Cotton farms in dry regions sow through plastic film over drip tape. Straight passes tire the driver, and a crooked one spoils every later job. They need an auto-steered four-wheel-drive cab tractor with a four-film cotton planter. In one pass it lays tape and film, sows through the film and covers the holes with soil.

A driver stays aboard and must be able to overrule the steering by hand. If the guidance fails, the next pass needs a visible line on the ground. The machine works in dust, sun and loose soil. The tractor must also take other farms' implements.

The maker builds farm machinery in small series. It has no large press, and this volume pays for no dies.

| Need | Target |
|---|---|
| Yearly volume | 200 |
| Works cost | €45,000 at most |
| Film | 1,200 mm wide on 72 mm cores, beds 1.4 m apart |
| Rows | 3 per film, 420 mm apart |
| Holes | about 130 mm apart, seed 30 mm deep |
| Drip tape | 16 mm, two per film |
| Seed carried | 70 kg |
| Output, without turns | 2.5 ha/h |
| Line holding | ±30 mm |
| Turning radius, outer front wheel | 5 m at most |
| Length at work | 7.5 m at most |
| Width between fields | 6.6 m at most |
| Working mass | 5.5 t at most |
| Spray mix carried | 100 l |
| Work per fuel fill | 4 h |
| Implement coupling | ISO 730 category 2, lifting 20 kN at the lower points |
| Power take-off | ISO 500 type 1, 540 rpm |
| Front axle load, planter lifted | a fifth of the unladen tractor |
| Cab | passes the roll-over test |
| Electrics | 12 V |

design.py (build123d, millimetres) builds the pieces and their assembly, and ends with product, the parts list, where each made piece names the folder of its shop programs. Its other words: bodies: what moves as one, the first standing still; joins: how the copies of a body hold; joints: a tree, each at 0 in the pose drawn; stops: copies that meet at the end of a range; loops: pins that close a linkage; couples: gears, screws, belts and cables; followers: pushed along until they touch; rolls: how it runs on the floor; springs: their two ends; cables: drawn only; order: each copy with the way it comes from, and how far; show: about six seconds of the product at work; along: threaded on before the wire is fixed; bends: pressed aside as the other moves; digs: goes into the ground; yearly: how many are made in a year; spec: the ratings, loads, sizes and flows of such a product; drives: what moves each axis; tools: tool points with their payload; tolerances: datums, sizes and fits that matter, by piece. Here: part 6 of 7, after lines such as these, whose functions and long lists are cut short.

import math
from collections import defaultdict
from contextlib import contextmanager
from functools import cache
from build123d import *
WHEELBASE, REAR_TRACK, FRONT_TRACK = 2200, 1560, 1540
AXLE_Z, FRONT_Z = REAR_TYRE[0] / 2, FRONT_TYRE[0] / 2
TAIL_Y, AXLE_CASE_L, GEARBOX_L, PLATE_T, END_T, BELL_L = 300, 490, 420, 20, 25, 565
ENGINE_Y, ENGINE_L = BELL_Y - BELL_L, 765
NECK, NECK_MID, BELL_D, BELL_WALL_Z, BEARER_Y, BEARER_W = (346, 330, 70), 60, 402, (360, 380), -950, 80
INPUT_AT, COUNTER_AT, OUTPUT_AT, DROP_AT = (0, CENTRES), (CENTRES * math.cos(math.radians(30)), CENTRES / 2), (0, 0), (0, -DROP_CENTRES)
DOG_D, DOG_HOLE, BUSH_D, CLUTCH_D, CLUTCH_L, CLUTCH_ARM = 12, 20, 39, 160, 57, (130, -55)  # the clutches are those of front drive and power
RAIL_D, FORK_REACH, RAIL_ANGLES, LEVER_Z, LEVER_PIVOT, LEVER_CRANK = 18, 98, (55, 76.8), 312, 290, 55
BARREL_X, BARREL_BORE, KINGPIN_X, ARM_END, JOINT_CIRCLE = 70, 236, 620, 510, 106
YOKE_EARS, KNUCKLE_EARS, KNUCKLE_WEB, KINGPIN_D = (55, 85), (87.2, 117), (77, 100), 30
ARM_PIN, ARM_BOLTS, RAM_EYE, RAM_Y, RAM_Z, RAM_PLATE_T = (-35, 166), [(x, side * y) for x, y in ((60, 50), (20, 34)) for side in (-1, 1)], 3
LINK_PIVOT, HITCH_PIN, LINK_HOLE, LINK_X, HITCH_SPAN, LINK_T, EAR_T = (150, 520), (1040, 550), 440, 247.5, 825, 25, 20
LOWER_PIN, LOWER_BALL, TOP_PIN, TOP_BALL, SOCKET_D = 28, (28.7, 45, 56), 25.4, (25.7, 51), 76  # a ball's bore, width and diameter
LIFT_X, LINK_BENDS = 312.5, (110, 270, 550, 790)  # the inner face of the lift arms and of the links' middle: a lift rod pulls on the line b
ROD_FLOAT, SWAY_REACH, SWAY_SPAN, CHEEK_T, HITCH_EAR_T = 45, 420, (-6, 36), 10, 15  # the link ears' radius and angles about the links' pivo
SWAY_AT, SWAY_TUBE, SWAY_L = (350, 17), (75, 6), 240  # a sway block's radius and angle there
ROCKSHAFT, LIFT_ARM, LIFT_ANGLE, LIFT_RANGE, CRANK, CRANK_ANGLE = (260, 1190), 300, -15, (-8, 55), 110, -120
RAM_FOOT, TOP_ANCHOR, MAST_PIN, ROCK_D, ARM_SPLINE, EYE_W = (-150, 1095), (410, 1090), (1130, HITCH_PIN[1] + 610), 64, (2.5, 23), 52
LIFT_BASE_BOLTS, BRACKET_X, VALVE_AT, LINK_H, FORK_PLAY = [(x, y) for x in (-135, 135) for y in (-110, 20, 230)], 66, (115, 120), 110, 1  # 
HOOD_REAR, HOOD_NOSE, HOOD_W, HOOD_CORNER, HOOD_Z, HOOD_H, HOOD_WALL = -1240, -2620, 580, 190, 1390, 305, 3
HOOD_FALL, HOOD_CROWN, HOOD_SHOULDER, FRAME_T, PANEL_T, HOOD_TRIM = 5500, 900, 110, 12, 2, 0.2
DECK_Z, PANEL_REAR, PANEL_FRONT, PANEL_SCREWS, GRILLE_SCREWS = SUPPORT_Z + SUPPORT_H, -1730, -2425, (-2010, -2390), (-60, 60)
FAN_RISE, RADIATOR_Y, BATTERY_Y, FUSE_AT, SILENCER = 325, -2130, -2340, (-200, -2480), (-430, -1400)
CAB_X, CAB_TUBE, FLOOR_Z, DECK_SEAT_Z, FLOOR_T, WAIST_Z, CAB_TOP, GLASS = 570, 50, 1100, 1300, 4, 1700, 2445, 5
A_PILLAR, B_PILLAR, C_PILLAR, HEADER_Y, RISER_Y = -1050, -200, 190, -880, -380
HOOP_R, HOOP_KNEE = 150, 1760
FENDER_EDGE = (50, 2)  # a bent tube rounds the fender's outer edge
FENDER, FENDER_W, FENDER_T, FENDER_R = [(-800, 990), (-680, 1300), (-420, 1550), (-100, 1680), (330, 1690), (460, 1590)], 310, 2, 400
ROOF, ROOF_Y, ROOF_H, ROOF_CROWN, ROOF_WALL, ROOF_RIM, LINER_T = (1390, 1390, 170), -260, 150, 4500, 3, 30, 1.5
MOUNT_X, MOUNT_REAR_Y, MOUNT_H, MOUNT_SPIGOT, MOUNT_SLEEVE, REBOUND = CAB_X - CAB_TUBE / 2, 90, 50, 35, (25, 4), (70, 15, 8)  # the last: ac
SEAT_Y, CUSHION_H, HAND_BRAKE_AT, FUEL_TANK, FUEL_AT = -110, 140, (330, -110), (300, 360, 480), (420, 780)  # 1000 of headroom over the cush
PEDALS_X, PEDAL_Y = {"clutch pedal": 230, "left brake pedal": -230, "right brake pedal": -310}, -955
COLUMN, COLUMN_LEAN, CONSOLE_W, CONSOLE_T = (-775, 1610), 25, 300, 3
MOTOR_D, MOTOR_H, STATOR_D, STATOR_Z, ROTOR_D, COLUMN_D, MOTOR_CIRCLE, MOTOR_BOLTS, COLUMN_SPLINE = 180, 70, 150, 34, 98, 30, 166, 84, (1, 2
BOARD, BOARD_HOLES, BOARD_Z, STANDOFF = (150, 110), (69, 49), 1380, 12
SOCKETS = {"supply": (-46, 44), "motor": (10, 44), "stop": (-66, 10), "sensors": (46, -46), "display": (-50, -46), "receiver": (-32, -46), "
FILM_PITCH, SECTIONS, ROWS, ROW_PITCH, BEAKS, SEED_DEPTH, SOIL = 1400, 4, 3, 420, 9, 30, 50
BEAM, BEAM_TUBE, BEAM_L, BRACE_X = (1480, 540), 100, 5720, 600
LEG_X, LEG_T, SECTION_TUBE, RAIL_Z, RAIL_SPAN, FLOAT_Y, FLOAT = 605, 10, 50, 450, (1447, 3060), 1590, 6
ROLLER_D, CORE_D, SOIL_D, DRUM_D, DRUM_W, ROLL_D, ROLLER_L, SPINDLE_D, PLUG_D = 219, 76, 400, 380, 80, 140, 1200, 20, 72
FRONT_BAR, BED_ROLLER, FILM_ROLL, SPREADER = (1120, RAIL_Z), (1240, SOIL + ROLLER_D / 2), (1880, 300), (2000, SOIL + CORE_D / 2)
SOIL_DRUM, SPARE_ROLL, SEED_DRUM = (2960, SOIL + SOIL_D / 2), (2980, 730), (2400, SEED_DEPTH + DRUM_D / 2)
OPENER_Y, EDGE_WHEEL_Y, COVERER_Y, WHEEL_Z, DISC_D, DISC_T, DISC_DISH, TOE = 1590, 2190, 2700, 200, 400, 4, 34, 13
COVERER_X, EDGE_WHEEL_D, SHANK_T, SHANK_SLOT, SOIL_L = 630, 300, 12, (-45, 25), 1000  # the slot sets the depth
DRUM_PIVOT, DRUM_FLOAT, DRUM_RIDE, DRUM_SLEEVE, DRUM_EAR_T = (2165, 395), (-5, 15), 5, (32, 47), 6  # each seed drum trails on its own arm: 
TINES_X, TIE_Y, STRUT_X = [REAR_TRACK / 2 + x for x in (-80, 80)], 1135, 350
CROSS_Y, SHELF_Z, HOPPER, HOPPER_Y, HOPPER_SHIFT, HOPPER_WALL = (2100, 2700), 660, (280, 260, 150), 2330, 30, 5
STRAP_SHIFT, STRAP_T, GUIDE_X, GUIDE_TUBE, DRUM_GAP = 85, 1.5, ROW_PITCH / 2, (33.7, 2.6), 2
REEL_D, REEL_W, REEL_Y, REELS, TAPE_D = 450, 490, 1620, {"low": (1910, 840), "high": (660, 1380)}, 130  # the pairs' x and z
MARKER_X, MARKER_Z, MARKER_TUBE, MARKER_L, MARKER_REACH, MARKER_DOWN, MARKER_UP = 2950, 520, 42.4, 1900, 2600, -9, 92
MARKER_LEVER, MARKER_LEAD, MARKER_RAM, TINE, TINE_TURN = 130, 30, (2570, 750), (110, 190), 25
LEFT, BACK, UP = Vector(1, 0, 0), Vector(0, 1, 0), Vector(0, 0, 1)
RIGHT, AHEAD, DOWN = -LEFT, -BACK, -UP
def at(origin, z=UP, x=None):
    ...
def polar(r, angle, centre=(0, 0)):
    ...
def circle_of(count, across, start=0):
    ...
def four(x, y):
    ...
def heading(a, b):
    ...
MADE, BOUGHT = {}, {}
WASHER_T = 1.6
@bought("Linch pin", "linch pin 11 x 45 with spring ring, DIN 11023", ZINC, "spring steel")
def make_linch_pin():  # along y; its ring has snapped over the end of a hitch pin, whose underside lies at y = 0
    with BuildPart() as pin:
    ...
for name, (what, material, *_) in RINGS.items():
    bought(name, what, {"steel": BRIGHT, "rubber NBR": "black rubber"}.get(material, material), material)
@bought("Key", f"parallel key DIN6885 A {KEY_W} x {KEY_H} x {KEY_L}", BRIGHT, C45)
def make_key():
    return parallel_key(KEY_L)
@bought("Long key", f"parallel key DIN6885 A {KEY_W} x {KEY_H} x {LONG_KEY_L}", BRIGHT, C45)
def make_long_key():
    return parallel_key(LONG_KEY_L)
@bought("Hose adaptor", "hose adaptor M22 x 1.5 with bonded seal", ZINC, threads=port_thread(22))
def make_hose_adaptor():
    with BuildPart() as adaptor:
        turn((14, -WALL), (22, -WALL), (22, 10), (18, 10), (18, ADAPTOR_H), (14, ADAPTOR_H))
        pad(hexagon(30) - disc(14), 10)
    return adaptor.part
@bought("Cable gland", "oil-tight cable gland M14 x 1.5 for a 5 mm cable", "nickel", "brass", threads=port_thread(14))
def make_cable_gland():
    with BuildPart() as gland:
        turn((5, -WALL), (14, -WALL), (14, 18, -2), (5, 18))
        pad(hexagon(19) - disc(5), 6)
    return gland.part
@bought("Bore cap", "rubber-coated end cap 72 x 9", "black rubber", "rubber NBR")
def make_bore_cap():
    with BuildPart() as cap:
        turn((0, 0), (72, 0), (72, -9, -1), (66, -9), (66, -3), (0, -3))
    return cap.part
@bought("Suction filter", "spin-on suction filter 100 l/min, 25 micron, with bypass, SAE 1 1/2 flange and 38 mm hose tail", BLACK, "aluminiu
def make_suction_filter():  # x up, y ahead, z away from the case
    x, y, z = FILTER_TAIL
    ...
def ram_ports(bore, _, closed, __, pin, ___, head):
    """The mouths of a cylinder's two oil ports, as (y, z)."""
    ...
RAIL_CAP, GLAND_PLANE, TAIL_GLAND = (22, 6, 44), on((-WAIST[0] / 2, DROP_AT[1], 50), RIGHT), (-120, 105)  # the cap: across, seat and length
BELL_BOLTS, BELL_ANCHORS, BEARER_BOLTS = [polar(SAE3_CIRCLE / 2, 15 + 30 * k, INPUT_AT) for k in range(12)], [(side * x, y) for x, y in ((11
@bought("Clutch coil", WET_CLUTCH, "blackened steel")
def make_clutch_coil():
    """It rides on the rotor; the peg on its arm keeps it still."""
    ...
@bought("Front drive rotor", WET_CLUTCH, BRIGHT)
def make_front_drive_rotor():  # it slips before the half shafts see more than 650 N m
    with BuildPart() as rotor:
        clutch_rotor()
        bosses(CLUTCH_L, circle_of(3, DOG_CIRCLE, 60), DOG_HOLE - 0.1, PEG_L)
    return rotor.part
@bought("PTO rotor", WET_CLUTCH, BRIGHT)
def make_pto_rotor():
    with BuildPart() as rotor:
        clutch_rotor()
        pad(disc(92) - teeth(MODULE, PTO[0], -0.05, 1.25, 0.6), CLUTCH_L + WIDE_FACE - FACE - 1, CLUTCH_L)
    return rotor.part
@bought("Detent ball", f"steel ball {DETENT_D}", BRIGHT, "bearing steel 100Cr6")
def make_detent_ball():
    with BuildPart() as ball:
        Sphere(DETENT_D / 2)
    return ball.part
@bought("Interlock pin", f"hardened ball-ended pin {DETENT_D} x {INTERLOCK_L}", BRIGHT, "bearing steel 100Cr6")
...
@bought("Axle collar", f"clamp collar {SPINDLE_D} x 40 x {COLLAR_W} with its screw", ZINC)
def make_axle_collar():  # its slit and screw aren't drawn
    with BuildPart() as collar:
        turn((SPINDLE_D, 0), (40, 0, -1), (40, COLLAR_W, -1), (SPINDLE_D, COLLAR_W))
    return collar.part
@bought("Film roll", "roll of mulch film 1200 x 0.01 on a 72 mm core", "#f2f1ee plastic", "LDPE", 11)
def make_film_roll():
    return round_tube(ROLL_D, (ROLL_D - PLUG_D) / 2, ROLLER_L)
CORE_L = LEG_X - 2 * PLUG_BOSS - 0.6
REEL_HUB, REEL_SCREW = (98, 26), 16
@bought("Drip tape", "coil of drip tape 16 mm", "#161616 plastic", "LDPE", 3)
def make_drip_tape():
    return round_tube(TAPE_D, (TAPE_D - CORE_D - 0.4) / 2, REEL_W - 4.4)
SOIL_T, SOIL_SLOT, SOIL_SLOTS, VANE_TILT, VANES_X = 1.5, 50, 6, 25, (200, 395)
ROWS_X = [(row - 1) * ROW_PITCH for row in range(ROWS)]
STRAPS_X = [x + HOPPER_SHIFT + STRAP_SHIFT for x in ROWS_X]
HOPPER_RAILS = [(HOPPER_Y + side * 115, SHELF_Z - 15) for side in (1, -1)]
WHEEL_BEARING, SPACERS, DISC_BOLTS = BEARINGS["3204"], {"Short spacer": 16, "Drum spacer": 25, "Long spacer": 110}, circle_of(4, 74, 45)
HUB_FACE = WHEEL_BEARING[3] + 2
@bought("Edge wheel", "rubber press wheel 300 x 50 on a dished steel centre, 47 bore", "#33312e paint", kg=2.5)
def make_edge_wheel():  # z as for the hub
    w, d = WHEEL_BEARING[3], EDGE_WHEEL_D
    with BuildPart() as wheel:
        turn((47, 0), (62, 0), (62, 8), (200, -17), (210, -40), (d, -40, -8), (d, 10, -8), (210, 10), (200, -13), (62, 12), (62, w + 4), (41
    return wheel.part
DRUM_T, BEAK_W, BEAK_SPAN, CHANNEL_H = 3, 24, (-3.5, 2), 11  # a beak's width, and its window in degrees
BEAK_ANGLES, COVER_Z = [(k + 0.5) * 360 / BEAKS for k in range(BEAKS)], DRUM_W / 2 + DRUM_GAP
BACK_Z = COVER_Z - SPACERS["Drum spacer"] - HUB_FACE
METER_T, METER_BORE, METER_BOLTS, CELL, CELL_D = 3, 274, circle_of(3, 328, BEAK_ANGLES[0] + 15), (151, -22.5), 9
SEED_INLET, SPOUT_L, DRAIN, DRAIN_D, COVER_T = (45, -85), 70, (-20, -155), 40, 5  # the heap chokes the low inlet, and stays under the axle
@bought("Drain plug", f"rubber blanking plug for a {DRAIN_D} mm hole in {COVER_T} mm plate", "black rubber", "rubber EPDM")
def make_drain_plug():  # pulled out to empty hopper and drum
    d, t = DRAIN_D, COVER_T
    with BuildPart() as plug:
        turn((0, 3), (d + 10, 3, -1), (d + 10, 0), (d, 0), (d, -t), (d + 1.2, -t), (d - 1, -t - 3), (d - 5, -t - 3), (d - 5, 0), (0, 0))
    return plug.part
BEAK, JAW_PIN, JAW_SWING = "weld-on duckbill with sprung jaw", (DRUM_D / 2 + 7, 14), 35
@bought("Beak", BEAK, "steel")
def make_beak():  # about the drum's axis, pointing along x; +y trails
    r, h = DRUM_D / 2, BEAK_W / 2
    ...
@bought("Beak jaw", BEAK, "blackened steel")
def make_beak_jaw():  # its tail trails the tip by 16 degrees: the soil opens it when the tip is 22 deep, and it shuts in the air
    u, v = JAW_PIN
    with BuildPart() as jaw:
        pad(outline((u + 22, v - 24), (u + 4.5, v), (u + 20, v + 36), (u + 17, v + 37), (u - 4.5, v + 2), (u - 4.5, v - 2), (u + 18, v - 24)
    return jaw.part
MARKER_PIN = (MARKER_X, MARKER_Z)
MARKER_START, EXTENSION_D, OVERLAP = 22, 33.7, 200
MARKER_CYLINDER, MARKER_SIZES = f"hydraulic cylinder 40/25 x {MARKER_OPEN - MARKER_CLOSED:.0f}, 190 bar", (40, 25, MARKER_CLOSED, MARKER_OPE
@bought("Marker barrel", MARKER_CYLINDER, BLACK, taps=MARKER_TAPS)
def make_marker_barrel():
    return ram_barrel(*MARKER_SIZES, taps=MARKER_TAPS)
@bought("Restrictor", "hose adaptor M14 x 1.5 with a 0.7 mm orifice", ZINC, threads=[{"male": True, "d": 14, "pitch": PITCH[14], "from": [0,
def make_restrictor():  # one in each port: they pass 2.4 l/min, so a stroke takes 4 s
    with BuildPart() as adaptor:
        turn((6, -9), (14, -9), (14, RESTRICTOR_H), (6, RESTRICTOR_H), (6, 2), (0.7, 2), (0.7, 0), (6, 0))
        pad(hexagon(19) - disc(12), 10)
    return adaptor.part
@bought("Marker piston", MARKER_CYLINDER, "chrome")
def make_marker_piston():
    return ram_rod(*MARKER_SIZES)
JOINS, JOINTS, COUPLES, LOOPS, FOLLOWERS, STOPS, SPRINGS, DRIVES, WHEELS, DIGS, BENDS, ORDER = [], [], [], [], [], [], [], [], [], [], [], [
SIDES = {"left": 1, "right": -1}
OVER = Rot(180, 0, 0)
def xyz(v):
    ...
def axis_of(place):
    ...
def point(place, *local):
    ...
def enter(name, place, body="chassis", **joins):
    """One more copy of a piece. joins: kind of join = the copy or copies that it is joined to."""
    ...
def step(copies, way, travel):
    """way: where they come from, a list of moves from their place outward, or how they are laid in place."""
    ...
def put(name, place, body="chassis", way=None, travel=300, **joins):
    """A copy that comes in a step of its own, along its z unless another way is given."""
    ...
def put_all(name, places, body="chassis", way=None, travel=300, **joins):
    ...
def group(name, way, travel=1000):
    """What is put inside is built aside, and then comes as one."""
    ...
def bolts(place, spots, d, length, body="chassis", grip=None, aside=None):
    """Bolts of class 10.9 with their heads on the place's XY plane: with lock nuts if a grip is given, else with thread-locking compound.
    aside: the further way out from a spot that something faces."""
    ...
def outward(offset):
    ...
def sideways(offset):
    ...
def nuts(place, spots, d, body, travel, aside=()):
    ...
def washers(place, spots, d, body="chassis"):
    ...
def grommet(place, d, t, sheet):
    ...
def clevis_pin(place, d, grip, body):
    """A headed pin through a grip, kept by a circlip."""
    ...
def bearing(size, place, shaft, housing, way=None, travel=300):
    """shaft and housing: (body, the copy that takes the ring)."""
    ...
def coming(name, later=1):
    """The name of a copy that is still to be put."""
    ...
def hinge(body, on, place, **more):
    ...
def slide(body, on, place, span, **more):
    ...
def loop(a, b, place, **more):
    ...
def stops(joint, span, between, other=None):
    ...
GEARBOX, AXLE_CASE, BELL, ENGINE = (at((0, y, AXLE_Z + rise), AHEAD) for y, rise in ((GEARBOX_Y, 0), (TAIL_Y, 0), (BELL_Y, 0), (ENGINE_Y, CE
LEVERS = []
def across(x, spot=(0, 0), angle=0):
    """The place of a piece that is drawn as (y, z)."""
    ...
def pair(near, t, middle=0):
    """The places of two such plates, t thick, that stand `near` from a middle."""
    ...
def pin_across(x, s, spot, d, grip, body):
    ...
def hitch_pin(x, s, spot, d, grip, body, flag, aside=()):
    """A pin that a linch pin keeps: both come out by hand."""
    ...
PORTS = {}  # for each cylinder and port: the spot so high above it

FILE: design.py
def cylinder(name, sizes, foot, eye, pin_axis, on, moves, label, way):
    """A hydraulic cylinder between a pin of one body and a pin of another."""
    base, out = at(foot, eye - foot, pin_axis), (eye - foot).length - sizes[2]
    barrel, rod = hinge(f"{label} barrel", on, at(foot, pin_axis)), slide(f"{label} piston", f"{label} barrel", base, (-out, sizes[3] - out))
    copies = step([enter(f"{name} barrel", base, barrel), enter(f"{name} piston", base * Pos(0, 0, sizes[2] + out), rod)], way, 400)
    loop(rod, moves, at(eye, pin_axis))
    PORTS[label] = [lambda high, y=y, z=z: (barrel, point(base, 0, y + high, z)) for y, z in ram_ports(*sizes)]
    return copies


def fit_link_ears(cover):
    for ear, s in zip(put_all("Link ear", pair(EAR_X, EAR_T), way=BACK, weld=cover), SIDES.values()):
        put("Sway block", at((s * (EAR_X + EAR_T + SWAY_TUBE[0] / 2), *polar(*SWAY_AT, LINK_PIVOT)), (0, *polar(1, SWAY_AT[1] + 90))), way=s * LEFT, weld=ear)
        put("Link cheek", at((0, 0, LINK_PIVOT[1]), s * UP, s * LEFT), way=s * LEFT, weld=ear)
    put_all("Anchor ear", pair(MAST_X, EAR_T), way=BACK, weld=cover)


def fit_hitch():
    rock, ears = across(0, ROCKSHAFT, LIFT_ANGLE), MAST_X + EAR_T
    with group("lift frame", UP):
        base = put("Lift base", Pos(0, 0, BASE_Z - PLATE_T))
        brackets = put_all("Lift bracket", pair(BRACKET_X, EAR_T), way=UP, weld=base)
        put("Rear bearer", across(0, (MOUNT_REAR_Y, DECK_SEAT_Z - MOUNT_H - CAB_TUBE / 2)), way=UP, weld=brackets)
    bolts(Pos(0, 0, BASE_Z), LIFT_BASE_BOLTS, 16, 50)
    hinge("hitch", "chassis", rock, range=list(LIFT_RANGE))
    ram = cylinder("Lift", LIFT_SIZES, Vector(0, *RAM_FOOT), Vector(0, *CRANK_PIN), RIGHT, "chassis", "hitch", "lift", [AHEAD * 500, UP * 900])
    put("Lift crank", across(-LINK_T / 2, ROCKSHAFT, CRANK_ANGLE), "hitch", UP)
    put("Rockshaft", rock, "hitch", travel=600)
    DRIVES.append({"joint": "hitch", "by": ram, "rated": 14000, "peak": 15200, "speed": 28})
    pin_across(BRACKET_X + EAR_T, 1, RAM_FOOT, 35, 2 * (BRACKET_X + EAR_T), "chassis")
    pin_across(EYE_W / 2, 1, CRANK_PIN, 35, EYE_W, "lift piston")
    for (side, s), bracket in zip(SIDES.items(), brackets):
        out, face, outer = s * LEFT, s * (LIFT_X + LINK_T / 2) - LINK_T / 2, LIFT_X + LINK_T
        put("Rockshaft bush", at((s * (BRACKET_X + EAR_T), *ROCKSHAFT), out), press=bracket)
        put("Rockshaft spacer", at((s * LIFT_X, *ROCKSHAFT), -out), "hitch", out)
        put("Lift arm", across(face, ROCKSHAFT, LIFT_ANGLE), "hitch", out)
        end = at((s * outer, *ROCKSHAFT), out)
        put("End washer", end, "hitch")
        bolts(end * Pos(0, 0, 8), [(0, 0)], 16, 35, "hitch")
        ends = {"chassis": across(s * (LINK_X + LINK_T / 2), LINK_PIVOT), "planter": across(s * BALL_X, HITCH_PIN)}
        lower, rod = hinge(f"{side} lower link", "chassis", ends["chassis"]), hinge(f"{side} lift rod", "hitch", across(s * outer, ARM_TIP))
        with group(lower, [DOWN * 150, BACK * 1200]):
            bar = put("Lower link", across(s * LINK_X, LINK_PIVOT, LINK_ANGLE) * Rot(90 - 90 * s, 0, 0), lower)
            for owner, end in ends.items():
                step([enter("Link socket", end, lower, weld=bar), enter("Link ball", end, owner)], out, 60)
        hitch_pin(s * (LINK_CHEEK_X + CHEEK_T), s, LINK_PIVOT, LOWER_PIN, LINK_CHEEK_X + CHEEK_T - EAR_X, "chassis", AHEAD, [out * 800])
        put("Lift rod", across(s * (outer + 8.4) - 8, ARM_TIP, heading(ARM_TIP, ROD_FOOT)), rod, out, 100)
        for spot, body in ((ARM_TIP, "hitch"), (ROD_FOOT, lower)):
            pin_across(s * (outer + 16.6), s, spot, 25, LINK_T + 16.6, body)
        loop(rod, lower, across(s * outer, ROD_FOOT))
    put("Top link", across(0, TOP_ANCHOR, heading(TOP_ANCHOR, MAST_PIN)), hinge("top link", "chassis", across(0, TOP_ANCHOR)), BACK)
    hitch_pin(-ears, -1, TOP_ANCHOR, TOP_PIN, 2 * ears, "chassis", DOWN)
    valve = AXLE_CASE * Pos(*VALVE_AT, -PLATE_T) * OVER
    put("Valve block", valve)
    bolts(valve * Pos(0, 0, 12), [(0, -65), (0, 65)], 10, 35)

def fit_steering_kit():
    plate_top, body = COLUMN_PLANE.location * Pos(0, 0, CONSOLE_T), "steering wheel"
    console, up, floor = put("Console", Pos()), axis_of(plate_top), plate_top * Pos(0, 0, MOTOR_FLOOR)
    step([enter("Steering unit", COLUMN_PLANE.location), enter("Steering spool", COLUMN_PLANE.location, hinge(body, "chassis", plate_top, range=[-740, 740]))], [-up * 20, LEFT * 400], 0)
    housing, shaft = put("Motor housing", plate_top), coming("Column shaft")
    bolts(floor, circle_of(4, MOTOR_BOLTS, 45), 8, 30)
    bearing("6006", floor * Pos(0, 0, -13), (body, shaft), ("chassis", housing))
    step([enter("Encoder ring", floor, body, press=shaft), enter("Encoder reader", floor)], up, 200)
    bolts(floor * Pos(0, 0, 10), READER_SCREWS, 4, 25)
    with group("rotor", up, 300):
        put("Column shaft", plate_top, body)
        hub, stack = put("Rotor hub", plate_top, body, press=shaft), plate_top * Pos(0, 0, STATOR_Z)
        motor = step([enter("Motor stator", stack, glue=housing), enter("Motor rotor", stack, body, glue=hub)], up, 300)
    DRIVES.append({"joint": body, "by": motor, "rated": 7, "peak": 13, "speed": 600})
    with group("motor lid", up, 300):
        lid = put("Motor lid", plate_top * Pos(0, 0, MOTOR_H))
        bearing("6006", plate_top * Pos(0, 0, MOTOR_H - 2), (body, shaft), ("chassis", lid), -up)
    bolts(plate_top * Pos(0, 0, MOTOR_H + 6), LID_SCREWS, 6, 16)
    grommet(plate_top * Pos(*MOTOR_LEAD), WAYS["motor"], CONSOLE_T, console)
    for name, spot in CONTROLS.items():
        put(name if name in BOUGHT else "Drive switch", plate_top * Pos(*spot), travel=60)
        put("Panel nut", COLUMN_PLANE.location * Pos(*spot) * OVER, way=[-up * 50, LEFT * 400])
    put("Display", plate_top)
    bolts(plate_top * Pos(0, 0, 6), DISPLAY_BOLTS, 8, 20, grip=6 + CONSOLE_T, aside=lambda _: [Plane(plate_top).y_dir * -30, up * 400])
    put("Steering wheel", plate_top * Pos(0, 0, WHEEL_SEAT), body)
    bolts(plate_top * Pos(0, 0, WHEEL_SEAT + 34), [(0, 0)], 8, 20, body)
    BOUGHT["Nut M6"] = {"bought": "ISO4032 M6", "finish": "steel"}
    for k, (side, s) in enumerate(SIDES.items()):
        face, spots = at((s * (CONSOLE_W / 2 + PANEL_T), 0, 0), s * LEFT), [(y, s * z) for y, z in SERVICE_SCREWS]
        with group(f"{side} console side", s * LEFT, 100):
            sheet = put("Console side", pair(CONSOLE_W / 2, PANEL_T)[k], weld=console)
            put_all("Nut M6", [face * Pos(*spot, -PANEL_T) * OVER for spot in spots], weld=sheet)
        grommet(face * Pos(CONSOLE_HOLE[0], s * CONSOLE_HOLE[1]), WAYS["console"], PANEL_T, sheet)
        put("Service cover", pair(CONSOLE_W / 2 + PANEL_T, PANEL_T)[k], way=s * LEFT, travel=100)
        bolts(face * Pos(0, 0, PANEL_T), spots, 6, 16)


def fit_cab_shell():
    floor = put("Cab floor", Pos())
    hoops = put_all("Cab hoop", [across(s * (CAB_X - CAB_TUBE / 2)) for s in SIDES.values()], way=UP, weld=floor)
    top = CAB_TOP - CAB_TUBE / 2
    dash = put("Dash tube", across(0, (A_PILLAR, WAIST_Z)), way=AHEAD, weld=hoops)
    corner = across(0, polar(HOOP_R, 45, (C_PILLAR - HOOP_R, top - HOOP_R)), 45)  # none lies over the driver's head
    put_all("Cab cross tube", [across(0, (HEADER_Y + 150, top)), across(0, (B_PILLAR, top)), corner], way=UP, weld=hoops)
    waist, _ = put_all("Cab cross tube", [across(0, (C_PILLAR, z)) for z in (WAIST_Z, DECK_SEAT_Z + FLOOR_T + CAB_TUBE / 2)], way=BACK, weld=hoops)
    put_all("Floor cross tube", [across(0, (y, z - CAB_TUBE / 2)) for y, z in ((A_PILLAR, FLOOR_Z), (B_PILLAR, DECK_SEAT_Z))], way=DOWN, weld=floor)
    put("Cab back", at((0, CAB_REAR + FENDER_T, 0), AHEAD), way=BACK, weld=[waist, *hoops])
    wall = put("Firewall", at((0, CAB_FRONT, 0), AHEAD), weld=[dash, floor])
    put("Cowl", at((0, CAB_FRONT - 3, 0), AHEAD), weld=wall)
    for k, s in enumerate(SIDES.values()):
        out = s * LEFT
        sills = [put(name, at((s * MOUNT_X, sum(SILLS[name]) / 2, z + FLOOR_T + CAB_TUBE / 2), AHEAD), way=out, weld=[floor, hoops[k]]) for name, z in zip(SILLS, (FLOOR_Z, DECK_SEAT_Z))]
        put("Riser post", Pos(s * MOUNT_X, RISER_Y - FLOOR_T - CAB_TUBE / 2, FLOOR_Z + FLOOR_T + CAB_TUBE), way=out, weld=sills)
        put("B pillar", Pos(s * MOUNT_X, B_PILLAR, DECK_SEAT_Z + FLOOR_T + CAB_TUBE), way=out, weld=[sills[1], hoops[k]])
        side = put("Cab side", pair(CAB_X, FENDER_T)[k], way=out, weld=[floor, hoops[k]])
        flat = FENDER_W - FENDER_T - FENDER_EDGE[0] / 2
        edge = put("Fender edge", across(s * (CAB_X + flat)), way=out, weld=put("Fender", pair(CAB_X, flat)[k], way=out, weld=side))
        put("Fender skirt", pair(CAB_X + FENDER_W - FENDER_T, FENDER_T)[k], way=out, weld=edge)
    grommet(at((LOOM_HOLE[0], CAB_FRONT - 3, LOOM_HOLE[1]), AHEAD), WAYS["loom"], 3, wall)
    grommet(Pos(*HOSE_HOLE, FLOOR_Z + FLOOR_T), WAYS["hoses"], FLOOR_T, floor)
    return hoops


def fit_door(k, side, s, hoop):
    """The inner fittings come through the open roof, between its two cross tubes."""
    body, posts = f"{side} door", [at((s * HINGE_AT[0], HINGE_AT[1], z), s * UP, s * LEFT) for z in HINGES_Z]
    handle, inside = at((s * (DOOR_X + GLASS), *HANDLE_AT), s * LEFT), lambda y, z: at((s * DOOR_X, y, z), s * RIGHT)
    for post in posts:
        step([enter("Hinge post", post, weld=hoop), enter("Hinge leaf", post, body)], s * LEFT, 100)
    latch = step([enter("Door handle", handle, body), enter("Door striker", handle, weld=f"B pillar-{k + 1}")], s * LEFT, 100)
    with group(body, UP, 1500):
        put("Door seal", pair(CAB_X, DOOR_SEAL[1])[k], body, s * RIGHT, 30, glue=put("Door", pair(DOOR_X, GLASS)[k], body))
    for name, place, spots in (*(("Glass clamp", inside(HINGE_AT[1], z), LEAF_BOLTS) for z in HINGES_Z), ("Inner handle", inside(*HANDLE_AT), HANDLE_BOLTS)):
        way = [s * RIGHT * 100, BACK * (-520 - place.position.Y), UP * 1500]
        put(name, place, body, way)
        bolts(place * Pos(0, 0, PAD_T), [(y, 0) for y in spots], 8, 20, body, aside=lambda _: way)
    hinge(body, "chassis", posts[0], range=[-DOOR_SWING, 0], holds_by=latch)


def fit_cab_interior():
    seat, wall = Pos(0, SEAT_Y, DECK_SEAT_Z + FLOOR_T), at((0, CAB_FRONT, BOARD_Z), BACK, RIGHT)
    put("Seat", seat, way=[UP * 430, BACK * 1000])
    bolts(seat * Pos(0, 0, 6), SEAT_BOLTS, 12, 35, grip=6 + FLOOR_T, aside=sideways)
    put_all("Board spacer", [wall * Pos(*spot) for spot in four(*BOARD_HOLES)], travel=60)
    put("Steering board", wall * Pos(0, 0, STANDOFF), way=[BACK * 100, UP * 1500])
    bolts(wall * Pos(0, 0, STANDOFF + 1.6), four(*BOARD_HOLES), 4, 25, grip=STANDOFF + 4.6, aside=lambda _: [BACK * 60, UP * 1500])
    stand = Pos(*HAND_BRAKE_AT, DECK_SEAT_Z + FLOOR_T)
    unit = step([enter("Hand brake stand", stand), enter("Hand brake lever", stand, "hand brake")], [UP * 440, BACK * 1000], 0)
    hinge("hand brake", "chassis", stand * across(0, PEDAL_PIN), range=[-HAND_BRAKE_SWING, 0], holds_by=unit)
    bolts(stand * Pos(0, 0, 6), PEDAL_BOLTS, 8, 20, grip=6 + FLOOR_T, aside=lambda _: [LEFT * 80, UP * 440, BACK * 1000])
    for name, x in PEDALS_X.items():
        stand, s = Pos(x, PEDAL_Y, FLOOR_Z + FLOOR_T), math.copysign(1, x)
        unit = step([enter("Pedal stand", stand), enter("Pedal", stand, name)], [UP * 20, BACK * 330, UP * 1500], 0)
        hinge(name, "chassis", stand * across(0, PEDAL_PIN), range=[-PEDAL_SWING, 0], holds_by=unit)
        bolts(stand * Pos(0, 0, 6), PEDAL_BOLTS, 8, 20, grip=6 + FLOOR_T, aside=lambda _: [LEFT * s * 100, BACK * 110, UP * 1500])
    with group("console", [UP * 5, BACK * 200, UP * 430, LEFT * 1500]):
        fit_steering_kit()
    bolts(Pos(0, A_PILLAR, CONSOLE_LINE[0][1] + CONSOLE_T), [(x, 0) for x in CONSOLE_BOLTS], 6, 16)
    bolts(Pos(0, CONSOLE_FOOT + 24, FLOOR_Z + FLOOR_T + CONSOLE_T), [(x, 0) for x in CONSOLE_BOLTS], 8, 20, grip=CONSOLE_T + FLOOR_T, aside=lambda _: [BACK * 300, UP * 1500])


def fit_roof(hoops):
    with group("roof liner", UP):
        liner, top = put("Roof liner", Pos(0, 0, CAB_TOP), glue=hoops), Pos(0, 0, CAB_TOP + LINER_T)
        for spot in (ROOF_HOLE, *LAMP_LEADS):
            grommet(top * Pos(*spot), WAYS["roof"], LINER_T, liner)
        put("Receiver", top * Pos(0, ROOF_Y))
        bolts(top * Pos(0, 0, 6), RECEIVER_BOLTS, 8, 20, grip=6 + LINER_T)
        put("Blower", top * Pos(*BLOWER_AT))
        bolts(top * Pos(*BLOWER_AT, 4), BLOWER_BOLTS, 8, 20, grip=4 + LINER_T)
        put_all("Work lamp", [Pos(x, y, CAB_TOP) * OVER for x, y in WORK_LAMPS])
        bolts(top, WORK_LAMPS, 8, 12)
        for s in SIDES.values():
            way = Vector(s * (MIRROR_AT[0] - MIRROR_FOOT[0]), MIRROR_AT[1] - MIRROR_FOOT[1]).normalized()
            foot = at((s * MIRROR_FOOT[0], MIRROR_FOOT[1], CAB_TOP), way.cross(UP), way)
            arm = put("Mirror arm", foot, way=DOWN, weld=put("Mirror socket", at(foot.position, DOWN), weld=liner))
            put("Mirror", at(point(foot, MIRROR_ARM[-1][0], -210, 0), BACK, RIGHT), way=DOWN, clamp=arm)
    put("Roof", top * Pos(0, ROOF_Y))
    washers(top * Pos(0, ROOF_Y, ROOF_WALL), ROOF_BOLTS, 6)
    bolts(top * Pos(0, ROOF_Y, ROOF_WALL + WASHER_T), ROOF_BOLTS, 6, 16)
    for x, y in ROOF_BOLTS:
        nuts(Pos(0, ROOF_Y, CAB_TOP), [(x, y)], 6, "chassis", 12, outward(LEFT * x if abs(x) > abs(y) else BACK * y))

def fit_cab():
    tank = at((FUEL_AT[0], FUEL_Y, FUEL_AT[1]), AHEAD)
    with group("front bearer", UP):
        bar, root = put("Front bearer", across(0, (BEARER_Y, FLOOR_Z - MOUNT_H - CAB_TUBE / 2))), tank * Pos(0, 0, -FUEL_TANK[2] / 2 - TANK_PLATE_T)
        put_all("Step", pair(CAB_X - 130, 130), way=BACK, weld=bar)
        put_all("Tank arm", [root * Pos(*spot) for spot in TANK_ARMS], weld=[bar, put("Tank plate", root, weld=bar)])
    bolts(Pos(0, BEARER_Y, FLOOR_Z - MOUNT_H), [(x, 0) for x in BEARER_BOLTS], 16, 85)
    put("Filler cap", tank * at((0, FUEL_TANK[1] / 2 + 20, 100), BACK), snap=put("Fuel tank", tank, way=[AHEAD * 20, LEFT * 800]))
    put("Tank plate", tank * Pos(0, 0, FUEL_TANK[2] / 2), way=[AHEAD * 20, LEFT * 800])
    for x, y in FUEL_RODS:
        put("Tank rod", tank * Pos(x, y, FUEL_ROD_L / 2), way=[AHEAD * FUEL_ROD_L if x > 0 else BACK * (600 if y > 0 else 515), LEFT * 900])
    for way in (Pos(), OVER):
        nuts(tank * way * Pos(0, 0, -FUEL_TANK[2] / 2 - 6), FUEL_RODS, 12, "chassis", 21)
    for x, y, z in MOUNTS:
        put("Cab mount", Pos(x, y, z - MOUNT_H))
        put("Mount sleeve", Pos(x, y, z - SLEEVE_L))
    with group("cab", UP, 2000):
        hoops = fit_cab_shell()
        fit_cab_interior()
    for x, y, z in MOUNTS:
        out = (LEFT * x).normalized()
        put("Rebound washer", Pos(x, y, z - SLEEVE_L), way=[DOWN * 16, out * 500])
        bolts(Pos(x, y, z + FLOOR_T + CAB_TUBE), [(0, 0)], 16, 200, grip=CAB_TUBE + FLOOR_T + SLEEVE_L + REBOUND[2], aside=lambda _: [out * 500] if y < 0 else [out * -120, UP * 1500])
    for place, body in LEVERS:
        put("Lever knob", place * Pos(LEVER_CRANK, 475, 4) * Rot(-90, 0, 0), body, travel=100, press=f"Gear lever-{body[-1]}")
    back = at((0, CAB_REAR + FENDER_T, 0), BACK, RIGHT)
    put_all("Tail lamp", [back * Pos(*spot) for spot in TAIL_LAMPS])
    bolts(at((0, CAB_REAR, 0), AHEAD), TAIL_LAMPS, 8, 12, aside=lambda _: [AHEAD * 150, UP * 1200])
    put("Windscreen", at((0, *SCREEN_FOOT), (0, *polar(1, SCREEN_ANGLE + 90))), travel=30, glue=hoops)
    put("Rear window", at((0, CAB_REAR + GLASS, 0), AHEAD), way=BACK, glue=hoops)
    for k, (side, s) in enumerate(SIDES.items()):
        put("Foot window", at((s * (CAB_X - 136), CAB_FRONT, 0), AHEAD), way=s * LEFT, glue=hoops[k])
        put("Side window", pair(CAB_X, GLASS)[k], way=s * LEFT, glue=hoops[k])
        fit_door(k, side, s, hoops[k])
    fit_roof(hoops)


# ---------------------------------------------------------------- planter

SECTIONS_X = [FILM_PITCH * (k - (SECTIONS - 1) / 2) for k in range(SECTIONS)]
SPINNERS, FLOATS, ARMS, SEED_HOSES = {}, [], [], []  # SPINNERS: what the ground or the film turns, and its diameter


def plugs(place, length, body):
    for end in (Pos(), OVER):
        put("End plug", place * end * Pos(0, 0, length / 2), body, travel=40)


def axle_through(place, body, hooks=None, inset=0):
    axle = put("Roller axle", place, body, travel=1300, rests=hooks)
    for end in (Pos(), OVER):
        put("Axle collar", place * end * Pos(0, 0, COLLAR_X - inset), body, travel=COLLAR_W + 4, clamp=axle)


def roller(name, label, place, frame, way, d, hooks=None):
    body, inset = hinge(label, frame, place), FORK_PLAY * (name == "Bed roller")  # the cheeks stand closer than the legs
    length = SOIL_L if name == "Soil drum" else ROLLER_L - 2 * inset
    with group(label, way, 600):
        tube = put(name, place, body)
        ends = [place * end * Pos(0, 0, length / 2) * OVER for end in (Pos(), OVER)]
        if name == "Soil drum":
            for k, z in enumerate(s * x for x in VANES_X for s in (-1, 1)):
                put("Drum vane", place * Pos(0, 0, z) * Rot(0, 0, 45 + 180 * (k // 2)) * Rot(math.copysign(VANE_TILT, z), 0, 0), body, axis_of(place) * z, 700, weld=tube)
        for end in (Pos(), OVER) if name == "Bed roller" else ():
            put("Roller ring", place * end * Pos(0, 0, GUIDE_X - 7.5), body, travel=450, weld=tube)
        if name in ("Bed roller", "Soil drum"):
            for end in ends:
                put("Roller end" if name == "Bed roller" else "Drum spider", end, body, -axis_of(end), weld=tube)
        plugs(place, length, body)
    for end in ends if name == "Soil drum" else ():  # it is shorter than the legs stand apart
        put("Axle collar", end * Pos(0, 0, -PLUG_BOSS - 0.5) * OVER, frame, BACK, clamp=coming("Roller axle"))
    axle_through(place, frame, hooks, inset)
    SPINNERS[body] = d


def spindle(place, t, spacer, frame, body, seat):
    """An M20 bolt clamps a bearing and a spacer to a plate t thick. place lies on the plate, z toward the wheel."""
    face, grip = place * Pos(0, 0, SPACERS[spacer]), SPACERS[spacer] + t + WHEEL_BEARING[3]
    bearing("3204", face, (frame, None), (body, seat), -axis_of(place), 60)
    put(spacer, place, frame, -axis_of(place), 60)
    return lambda: bolts(face * Pos(0, 0, WHEEL_BEARING[3]), [(0, 0)], 20, 20 * math.ceil((grip + 27) / 20), frame, grip)


def soil_wheel(kind, label, x, s, frame, rail):
    """A disc's hollow side faces its shank, and ahead. side: whether the wheel stands inboard or outboard of the shank."""
    reach, y, side, toe, drop, spacer = {"opener": (RAIL_X, OPENER_Y, -s, TOE, 0, "Long spacer"), "edge wheel": (RAIL_X, EDGE_WHEEL_Y, -s, 0, SHANK_SLOT[0], "Long spacer"),
                                         "coverer": (COVERER_X, COVERER_Y, s, TOE, 0, "Short spacer")}[kind]
    way = Vector(side * math.cos(math.radians(toe)), math.sin(math.radians(toe)))
    shank = at((x + s * reach, y, WHEEL_Z), way, UP.cross(way)) * Pos(0, 0, -SHANK_T / 2)
    place = shank * Pos(0, drop, SHANK_T)
    face, body = place * Pos(0, 0, SPACERS[spacer]), hinge(label, frame, place)
    with group(label, DOWN):
        seat = put("Edge wheel" if kind == "edge wheel" else "Disc hub", face, body)
        SPINNERS[body] = side * (EDGE_WHEEL_D if kind == "edge wheel" else DISC_D)
        if kind != "edge wheel":
            shoulder = face * Pos(0, 0, HUB_FACE)
            DIGS.append(put("Soil disc", shoulder * OVER, body, way))
            bolts(shoulder * Pos(0, 0, DISC_T), DISC_BOLTS, 8, 12, body)
        clamp = spindle(place, SHANK_T, spacer, frame, body, seat)
        put("Shank", shank, frame, -way, weld=rail)
        clamp()


def fork_of(x):
    """The two ends of a drum's sleeve."""
    return x + COVER_Z + COVER_T + 6 - DRUM_SLEEVE[1], x + COVER_Z + COVER_T + 6


def seed_drum(label, x, frame, cross):
    centre, (near, far) = across(x, SEED_DRUM), fork_of(x)
    arm = hinge(f"{label} arm", frame, across((near + far) / 2, DRUM_PIVOT), range=list(DRUM_FLOAT), holds_by="load")
    place, body, face = centre * Pos(0, 0, COVER_Z) * OVER, hinge(label, arm, centre), centre * Pos(0, 0, COVER_Z + COVER_T)
    wheel = centre * Rot(0, 0, 270 - BEAK_ANGLES[0])
    with group(label, DOWN):
        rim = put("Seed drum", wheel, body)
        back = put("Drum back", wheel * Pos(0, 0, BACK_Z - DRUM_T), body, RIGHT, weld=rim)
        hub = put("Wheel hub", place * Pos(0, 0, SPACERS["Drum spacer"]), body, LEFT, weld=back)
        for k, angle in enumerate(BEAK_ANGLES):
            seat, jaw = wheel * Rot(0, 0, angle) * OVER, f"{label} jaw {k + 1}"
            unit = step([enter("Beak", seat, body, weld=rim), enter("Beak jaw", seat, jaw)], Plane(seat).x_dir, 60)
            hinge(jaw, body, seat * Pos(*JAW_PIN), range=[0, JAW_SWING], holds_by=unit)
            DIGS.extend(unit)
        put("Seed ring", wheel * Pos(0, 0, BACK_Z), body)
        bolts(wheel * Pos(0, 0, BACK_Z + CHANNEL_H + METER_T), METER_BOLTS, 8, 30, body, CHANNEL_H + METER_T + DRUM_T)
        clamp = spindle(place, COVER_T, "Drum spacer", arm, body, hub)
        with group(arm, LEFT):
            cover, spout = put("Drum cover", centre * Pos(0, 0, COVER_Z), arm), at(point(face, *SEED_INLET, 0), LEFT + UP, RIGHT + UP)
            put("Drum sleeve", across(near, DRUM_PIVOT), arm, weld=cover)
            put("Seed spout", spout, arm, weld=cover)
            put("Drain plug", face * Pos(*DRAIN), arm, snap=cover)
        clamp()
    pin_across(near - FORK_PLAY - DRUM_EAR_T, -1, DRUM_PIVOT, 20, DRUM_SLEEVE[1] + 2 * (FORK_PLAY + DRUM_EAR_T), frame)
    stops(arm, DRUM_FLOAT, [cover, cross])
    SPINNERS[body] = DRUM_D
    ARMS.append(arm)
    SEED_HOSES.append((frame, arm, x, point(spout, 0, 0, SPOUT_L)))


def fit_hopper(label, x, strap_x, frame, shelf):
    box, grip = Pos(x, HOPPER_Y, SHELF_Z), LIGHT_SECTION[0] + STRAP_T
    with group(label, UP):
        put("Filler cap", box * Pos(0, 0, HOPPER[2]), frame, snap=put("Hopper", box, frame, rests=shelf))
    put("Hopper strap", across(strap_x, (HOPPER_Y, SHELF_Z)), frame, UP)
    for way in (AHEAD, BACK):
        seat = at(Vector(strap_x, HOPPER_Y, HOPPER_RAILS[0][1]) + way * (HOPPER[1] / 2 + STRAP_T), way)
        bolts(seat, [(0, 0)], 6, 40, frame)
        nuts(seat * Pos(0, 0, -grip), [(0, 0)], 6, frame, 10, [DOWN * 900])


def fit_section(k, x):
    frame = hinge(f"section {k + 1}", "planter", across(x, FLOAT_PIN), range=[round(FLOAT_DROP, 2), FLOAT], holds_by="load")
    with group(frame, BACK, 2000):
        rails = put_all("Section rail", [at((x + s * RAIL_X, sum(RAIL_SPAN) / 2, RAIL_Z), BACK, UP) for s in SIDES.values()], frame)
        cross = put_all("Section cross tube", [across(x, (y, RAIL_Z)) for y in CROSS_Y], frame, UP, weld=rails)
        legs, rear, posts = ([put(name, place, frame, UP, weld=rail) for place, rail in zip(pair(LEG_X, LEG_T, x), rails)] for name in ("Film leg", "Rear leg", "Hopper post"))
        put("Light rail", across(x, REAR_RAIL), frame, BACK, weld=rear)
        shelf = put_all("Hopper rail", [across(x, spot, 90) for spot in HOPPER_RAILS], frame, UP, weld=posts)
        for near, far in (fork_of(x + dx) for dx in ROWS_X):
            put_all("Drum ear", pair(DRUM_SLEEVE[1] / 2 + FORK_PLAY, DRUM_EAR_T, (near + far) / 2), frame, BACK + DOWN, 100, weld=cross[0])
        for name, label, spot, way, d, hooks in (("Film roll", "film roll", FILM_ROLL, DOWN, ROLL_D, legs), ("Spreading roller", "spreading roller", SPREADER, DOWN, CORE_D, None),
                                                 ("Soil drum", "soil drum", SOIL_DRUM, DOWN, SOIL_D, None), ("Film roll", "spare roll", SPARE_ROLL, UP, None, rear)):
            roller(name, f"{label} {k + 1}", across(x, spot), frame, way, d, hooks)
        for row, dx in enumerate(ROWS_X):
            fit_hopper(f"hopper {ROWS * k + row + 1}", x + dx + HOPPER_SHIFT, x + STRAPS_X[row], frame, shelf)
        for (side, s), rail in zip(SIDES.items(), rails):
            for kind in ("opener", "edge wheel", "coverer"):
                soil_wheel(kind, f"{side} {kind} {k + 1}", x, s, frame, rail)
        for row, dx in enumerate(ROWS_X):
            seed_drum(f"seed drum {ROWS * k + row + 1}", x + dx, frame, cross[0])
    for s in SIDES.values():
        pin_across(x + s * CHEEK_X, -s, FLOAT_PIN, 20, RAIL_X + SECTION_TUBE / 2 - CHEEK_X, "planter")
    FLOATS.append(frame)
    stops(frame, (FLOAT_DROP, FLOAT), [rails[0], "Beam-1"], [rails[0], f"Float stop-{2 * k + 1}"])


def fit_reels(side, s, beam):
    for height, (x, z) in REELS.items():
        posts = put_all(f"{height.capitalize()} reel post", pair(LEG_X, LEG_T, s * x), "planter", [BACK * 200, UP * 1500], weld=beam)
        if height == "high":
            put("Light rail", across(s * x, REEL_RAIL), "planter", BACK, weld=posts)
        for n, shift in enumerate((-LEG_X / 2, LEG_X / 2)):
            place, body = across(s * x + shift, (REEL_Y, z)), f"{side} {height} reel {n + 1}"
            with group(body, UP):
                core = put("Reel core", place, hinge(body, "planter", place))
                put("Reel flange", place * OVER * Pos(0, 0, REEL_W / 2 - 2), body, weld=core)
                put("Drip tape", place, body, travel=CORE_L)
                with group(f"{body} flange", LEFT, 100):
                    put("Reel hub", place * Pos(0, 0, REEL_W / 2), body, weld=put("Reel flange", place * Pos(0, 0, REEL_W / 2 - 2), body))
                bolts(place * at((CORE_D / 2 + 20, 0, REEL_W / 2 + REEL_SCREW), LEFT), [(0, 0)], 8, 20, body)
                plugs(place, CORE_L, body)
            SPINNERS[body] = TAPE_D
        axle_through(across(s * x, (REEL_Y, z)) * (OVER if s < 0 else Pos()), "planter", posts)


def fit_marker(side, s, beam):
    angle, body = MARKER_UP if s > 0 else MARKER_DOWN, f"{side} marker"
    frame = at((0, BEAM[0], 0), s * AHEAD, s * LEFT)
    arm, half = frame * Pos(*MARKER_PIN) * Rot(0, 0, angle), MARKER_TUBE / 2
    for name, way in (("Marker bracket", 1), ("Marker post", -1)):
        put(name, frame * Pos(0, 0, way * s * (BEAM_TUBE + LEG_T) / 2 - LEG_T / 2), "planter", way * AHEAD, 20, weld=beam)
    put_all("Marker ear", [frame * Pos(0, 0, z) for z in (half, -half - 8)], "planter", UP, weld=beam)
    with group(body, s * LEFT):
        sleeve = put("Marker sleeve", arm, hinge(body, "planter", arm, range=[MARKER_DOWN - angle, MARKER_UP - angle]))
        levers = [put("Marker lever", arm * Pos(0, 0, z), body, axis_of(arm) * z, weld=sleeve) for z in (half, -half - 8)]
        tine = arm * Rot(-s * (90 + TINE_TURN), 0, 0)
        put("Marker arm", tine * at((0, 0, 0), LEFT, UP), body, weld=levers)
        DIGS.append(put("Marker tine", tine, body, Plane(arm).x_dir))
        bolts(tine * Pos(MARKER_L - OVERLAP / 2, 0, half), [(0, 0)], 12, 65, body, MARKER_TUBE)
    clevis_pin(frame * Pos(*MARKER_PIN, BEAM_TUBE / 2 + LEG_T), 25, BEAM_TUBE + 2 * LEG_T, "planter")
    foot, eye = frame * Pos(*MARKER_RAM), arm * Pos(*polar(MARKER_LEVER, MARKER_LEAD))
    ram = cylinder("Marker", MARKER_SIZES, foot.position, eye.position, s * BACK, "planter", body, body, [Vector(19 * s, 0, 50), Vector(-120 * s, 0, 1200)])
    for place, owner in ((foot, "planter"), (eye, body)):
        clevis_pin(place * Pos(0, 0, half + 8), 20, MARKER_TUBE + 16, owner)
    for (barrel, mouth), (_, above) in ((port(0), port(100)) for port in PORTS[body]):
        put("Restrictor", at(mouth, Vector(above) - Vector(mouth), BACK), barrel, travel=20)
    DRIVES.append({"joint": body, "by": ram, "rated": 900, "peak": 1200, "speed": 25})  # 765 mm2 at 140 and 190 bar on 84 mm


def fit_planter():
    half = (LOWER_BALL[1] + FORK_PLAY) / 2
    with group("planter", BACK, 3000):
        beam = put("Beam", across(0, BEAM), hinge("planter", "left lower link", across(BALL_X, HITCH_PIN)))
        masts = put_all("Mast plate", pair(MAST_X, LEG_T), "planter", UP, weld=beam)
        ears = [put_all("Hitch ear", pair(half, HITCH_EAR_T, s * BALL_X), "planter", UP, weld=beam)[s > 0] for s in SIDES.values()]
        for k, x in enumerate(SECTIONS_X):
            cheeks = put_all("Cheek", pair(CHEEK_X, LEG_T, x), "planter", AHEAD, weld=beam)
            bar = put("Front bar", across(x, FRONT_BAR), "planter", AHEAD, weld=cheeks)
            for s, cheek in zip(SIDES.values(), cheeks):
                put("Float stop", at((x + s * CHEEK_X, *FLOAT_STOP), s * LEFT), "planter", s * RIGHT, 70, weld=cheek)
            put_all("Tape guide", [across(x + s * GUIDE_X) for s in SIDES.values()], "planter", BACK, weld=beam)
            for track in (s * track for s in SIDES.values() for track in TINES_X if abs(s * track - x) < CHEEK_X):
                DIGS.append(put("Track tine", across(track, FRONT_BAR), "planter", DOWN, 100, clamp=bar))
            roller("Bed roller", f"bed roller {k + 1}", across(x, BED_ROLLER), "planter", DOWN, ROLLER_D)
        tie = put("Headstock tie", across(0, (TIE_Y, HITCH_PIN[1])), "planter", AHEAD, weld=ears)
        for s, mast in zip(SIDES.values(), masts):
            put("Mast strut", at((s * STRUT_X, TIE_Y, TIE_TOP), (-s, 0, 1), (-s, 0, -1)), "planter", AHEAD, weld=[tie, mast])
            put("Mast brace", at((s * BRACE_X, BEAM[0], BEAM_TOP), (-s, 0, 1), (-s, 0, -1)), "planter", BACK, weld=[beam, mast])
        for k, x in enumerate(SECTIONS_X):
            fit_section(k, x)
        for side, s in SIDES.items():
            fit_reels(side, s, beam)
            fit_marker(side, s, beam)
    for s in SIDES.values():
        hitch_pin(s * (BALL_X + half + HITCH_EAR_T), s, HITCH_PIN, LOWER_PIN, 2 * (half + HITCH_EAR_T), "planter", BACK)
    hitch_pin(MAST_X + LEG_T, 1, MAST_PIN, TOP_PIN, 2 * (MAST_X + LEG_T), "planter", DOWN)
    loop("planter", "right lower link", across(-BALL_X, HITCH_PIN))
    loop("planter", "top link", across(0, MAST_PIN))


# ---------------------------------------------------------------- cables and hoses
# 12 V from the 120 Ah battery, which the engine's 90 A alternator charges; the chassis is the return of starter and lamps. Earth leads join the glued roof liner
# to the cab (2.5 mm2), and the cab past its rubber mounts to the front bearer (10 mm2).
#   unfused, 35 mm2: starter and alternator, 400 A for seconds
#   20 A fuse and lamp relay, 2.5 mm2: headlamp 9 A, work lamps 4.5 A, tail lamps 3.5 A
#   15 A fuse, twelve cores of 1 mm2: key, light switch, throttle knob and the coils of the three relays; behind the key, the cab's blower, 5 A, and by the brake pedals' switches the stop lamps, 3.5 A
#   15 A fuse and run relay, 1.5 mm2: the governor, which shuts the fuel off without current, 4 A; by their two switches the clutches of front drive and power take-off, 3.8 A each
#   30 A fuse, two cores of 4 mm2, isolator: steering board
# The board: three half bridges give the steering motor 10 A, 20 A at the peak (2.5 mm2), and their low sides lose the gate supply when the stop button opens;
#   5 V for the Hall sensors and the encoder, 0.1 A; 12 V, 2 A and CAN for display, receiver and angle sensor; 12 V behind the stop button and CAN for the valve block.
# The stop button and the seat's switch have two contacts each. The first two lie in series on the board's stop socket, and cut steering and valves. The second two lie in series
#   with the key in the run relay's coil: the engine stops, and brakes the tractor through its gears. The hand brake's switch bridges the seat's contact there.
# The start relay's coil goes through the clutch pedal's switch. As on such tractors, a driver works clutch, gears and brakes; each brake has its own pedal and circuit.
# Oil: the pump draws from the gearbox through the filter. Its small half feeds the steering unit and its cylinder, and returns through the cooler; the large one feeds the valve block
#   with the lift and both markers, and returns through the tail cover. In work the markers float.

HOSE_DN6, HOSE_DN10, HOSE_DN12 = 13, 17, 21  # across: for the steering cylinder's 9 l/min, for the small half's 24 and the lift, and for the large half's 50
CABLES = []


def cable(d, *corners, finish="black rubber"):
    """Straight runs between corners, with wide bends. A corner is a spot on the chassis, or (body, spot)."""
    bodies, spots = zip(*[(c[0], Vector(c[1])) if len(c) == 2 else ("chassis", Vector(c)) for c in corners])
    runs, through = [b - a for a, b in zip(spots, spots[1:])], []
    for k, run in enumerate(runs):
        way, room = run.normalized(), min(run.length / (1 + (0 < k < len(runs) - 1)), 8 * d + 40)
        ends = [(bodies[k], spots[k] + way * room * (k > 0)), (bodies[k + 1], spots[k + 1] - way * room * (k < len(runs) - 1))]
        through += [[body, xyz(spot), xyz(way)] for body, spot in ends[:1 + ((ends[1][1] - ends[0][1]).length > 5)]]
    CABLES.append({"d": d, "finish": finish, "through": through})


def socket(name, high):
    return -SOCKETS[name][0], CAB_FRONT + STANDOFF + 1.6 + high, BOARD_Z + SOCKETS[name][1]


def on_console(spot, high):
    return point(COLUMN_PLANE.location, *spot, high)


def lay_cables():
    post, fuses, (loom_x, loom_z), (side_y, side_z), roof = (BATTERY_Y + 50, DECK_Z + FRAME_T + 233), (FUSE_AT[1] + 25, DECK_Z + FRAME_T + 50), LOOM_HOLE, CONSOLE_HOLE, CAB_TOP + 30
    cable(12, (-160, *post), (-160, post[0], 1160), (-268, post[0], 1160), (-268, -2220, 950), (-268, -1680, 950), (-235, -1600, 895), (-235, -1540, 895), finish="red rubber")
    cable(12, (160, *post), (160, post[0], 1160), (268, post[0], 1160), (268, -2220, 925), (268, -1878, 900), (175, -1878, 900))
    cable(6, (-160, post[0] - 9, post[1] - 8), (-160, -2350, post[1]), (-200, fuses[0], 1140), (-200, *fuses), finish="red rubber")
    cable(5, (-185, *fuses), (-185, fuses[0], 1000), (0, -2540, 1100), (0, -2540, LAMP_Z), (0, HOOD_NOSE - PANEL_T, LAMP_Z))
    loom = lambda x, z, dx: [(x, *fuses), (x, fuses[0], z), (-270, -2380, z), (-270, -1370, z), (-250, -1290 + dx, z + 130), (loom_x + dx, -1190, loom_z + dx), (loom_x + dx, -960, loom_z + dx)]
    cable(9, *loom(-217, 985, -10), on_console(ISOLATOR_AT, -150), on_console(ISOLATOR_AT, -44))
    key, light, throttle = (CONTROLS[name] for name in ("Key switch", "Light switch", "Throttle knob"))
    cable(6, *loom(-180, 968, -19), on_console(light, -170), on_console(light, -44))
    for spot in (key, throttle, STOP_AT, CONTROLS["Front drive switch"], CONTROLS["PTO switch"]):
        cable(4, on_console(light, -44), on_console(light, -90), on_console(spot, -90), on_console(spot, -44))
    cable(6, (-190, *fuses), (-190, fuses[0], 1010), (268, fuses[0], 1010), (268, -1900, 1055), (190, -1760, 1055), (190, ENGINE_Y - 470, 1055))  # to the governor
    cable(6, (-205, *fuses), (-205, fuses[0], 1030), (-270, -2380, 1030), (-270, -1720, 1030), (-270, -1650, 922), (-215, -1600, 922), (-215, -1540, 922))
    cable(9, on_console((ISOLATOR_AT[0], ISOLATOR_AT[1] + 6), -44), on_console((ISOLATOR_AT[0], ISOLATOR_AT[1] + 20), -110), socket("supply", 90), socket("supply", 0))
    cable(5, socket("stop", 0), socket("stop", 70), on_console(STOP_AT, -130), on_console(STOP_AT, -44))
    inlet = lambda x, high: [on_console((x, y), w) for y, w in ((MOTOR_LEAD[1], -120), (MOTOR_LEAD[1], high - 52), (MOTOR_LEAD[1], high), (-80, high))]
    cable(8, socket("motor", 0), socket("motor", 70), *inlet(-3, 29.5), on_console((-3, -72), 29.5))
    cable(4, socket("sensors", 0), socket("sensors", 100), *inlet(4.5, 25), *(on_console(spot, 25) for spot in ((4.5, -52), (44, -46), (44, -17.5))))
    out = lambda dy, dz: [(-110, side_y + dy, side_z + dz), (-500 + dy, side_y + dy, side_z + dz)]
    cable(6, socket("display", 0), socket("display", 45), (-90, side_y, 1500), out(0, 10)[0], (-340, side_y, side_z + 10), on_console((-340, -260), 100), on_console((-340, -175), 130))
    pillar = lambda dx: [(-500 + dx, -1000, HOOP_KNEE), (-500 + dx, -840, 2360), *((ROOF_HOLE[0] + dx / 2, ROOF_HOLE[1], z) for z in (2360, roof - 50, roof))]
    cable(6, socket("receiver", 0), socket("receiver", 60), (-70, side_y + 10, 1500), *out(10, -2), *pillar(10), (0, -450, roof), (0, ROOF_Y - 74, roof))
    lamp = lambda s: [(s * LAMP_LEADS[1][0], LAMP_LEADS[1][1], z) for z in (roof - 8, CAB_TOP - 25)] + [(s * (WORK_LAMPS[1][0] + 13), WORK_LAMPS[1][1], CAB_TOP - 25)]
    cable(5, *loom(-210, 1000, 0), (-100, side_y - 10, 1520), *out(-10, -2), *pillar(-10), *lamp(-1))
    cable(4, *lamp(-1)[::-1], (-400, -880, roof), (400, -880, roof), *lamp(1))
    tail = [(x + LEAD_X, y, z) for x, z in TAIL_LAMPS for y in (CAB_REAR + FENDER_T, 130)]
    cable(4, *loom(-193, 1012, 6), (-92, side_y, 1510), *out(0, -12), (-500, side_y, 1130), (-500, -420, 1130), (-500, -420, 1335), (-500, 130, 1335), *tail[1::-1])
    cable(4, *tail[:2], (-350, 190, 1500), (400, 190, 1500), *tail[:1:-1])
    cable(4, *lamp(1)[:1], (400, -700, roof), (BLOWER_AT[0] + 130, BLOWER_AT[1] - 40, roof), (BLOWER_AT[0] + 57, BLOWER_AT[1] - 40, roof))
    left, deck = [(110, side_y, side_z), (480, side_y, side_z)], DECK_SEAT_Z + 30
    cable(6, on_console(STOP_AT, -44), on_console(STOP_AT, -110), (60, side_y, 1560), *left, (480, side_y, 1130), (480, -420, 1130), (480, -420, deck), (180, -180, deck), (110, -180, deck))  # to the seat
    cable(4, (110, -160, deck), (200, -160, deck), (250, HAND_BRAKE_AT[1], deck), (HAND_BRAKE_AT[0] - 26, HAND_BRAKE_AT[1], deck))
    cable(4, on_console(key, -44), on_console(key, -100), (70, side_y + 9, 1570), (110, side_y + 9, side_z + 6), (300, side_y + 9, side_z + 6), (300, PEDAL_Y - 10, 1150), (PEDALS_X["clutch pedal"] + 26, PEDAL_Y - 10, 1150))
    first, second = PEDALS_X["left brake pedal"] - 26, PEDALS_X["right brake pedal"] + 26  # the stop lamps' switches
    cable(4, on_console(key, -44), on_console(key, -120), (-60, side_y, side_z - 1), (-110, side_y, side_z - 1), (first - 18, side_y, side_z - 1), (first - 18, PEDAL_Y - 10, 1165), (first, PEDAL_Y - 10, 1165))
    cable(4, (first, PEDAL_Y - 10, 1140), (second, PEDAL_Y - 10, 1140))
    cable(4, (second - 52, PEDAL_Y - 10, 1140), (-490, PEDAL_Y - 10, 1140), (-490, -420, 1130), (-490, -420, 1335), (-490, 120, 1335), *tail[1::-1])
    stud = lambda dy, z: (PEDALS_X["clutch pedal"], PEDAL_Y + dy, z)  # the earth leads lie under the bolts of blower, pedal stand and bearer
    cable(4, (BLOWER_AT[0] + BLOWER_BOLTS[1][0], BLOWER_AT[1], CAB_TOP - 4), (490, -690, 2375), (490, -840, 2360), (492, side_y, HOOP_KNEE), (492, side_y - 8, 1114), stud(-45, 1114))
    cable(6, stud(45, FLOOR_Z - 5), (160, -895, 1075), (BEARER_BOLTS[1], BEARER_Y, FLOOR_Z - MOUNT_H + 6))
    for name, dx, way in (("Front drive switch", -16, [(-226, -240, 925), (-226, -240, AXLE_Z + DROP_AT[1]), point(GEARBOX * GLAND_PLANE.location, 0, 0, 0), point(GEARBOX, -CLUTCH_D / 2, DROP_AT[1], 50)]),
                          ("PTO switch", -26, [(-226, 430, 925), (TAIL_GLAND[0], 430, AXLE_Z + TAIL_GLAND[1]), *(point(AXLE_CASE, x, TAIL_GLAND[1], 106) for x in (TAIL_GLAND[0], -CLUTCH_D / 2))])):
        cable(5, on_console(CONTROLS[name], -44), on_console(CONTROLS[name], -140), (dx, HOSE_HOLE[1] + 2, 1200), (dx, HOSE_HOLE[1] + 2, 1020), (-226, -780, 1020), (-226, -700, 925), *way)
    sensor = ("left knuckle", (KINGPIN_X + ARM_BOLTS[0][0] - 30, -WHEELBASE, FRONT_Z + KNUCKLE_EARS[1] + 16))
    cable(5, socket("angle", 0), socket("angle", 70), (loom_x + 12, -990, loom_z + 8), (loom_x + 12, -1190, loom_z + 8), (272, -1260, 1140), (272, -1900, 1000), (272, -1940, 640), ("front axle", (330, -2100, 680)),
          ("front axle", (450, -WHEELBASE, 740)), ("left knuckle", (570, -WHEELBASE, sensor[1][2])), sensor)
    valve = TAIL_Y + PLATE_T + 45, AXLE_Z + VALVE_AT[1]
    cable(7, socket("valves", 0), socket("valves", 130), (*HOSE_HOLE, 1200), (*HOSE_HOLE, 1010), (-232, -780, 1010), (-232, -700, 940), (-232, valve[0], 940), (-150, valve[0], 860), (VALVE_AT[0] - 45, valve[0], 860))
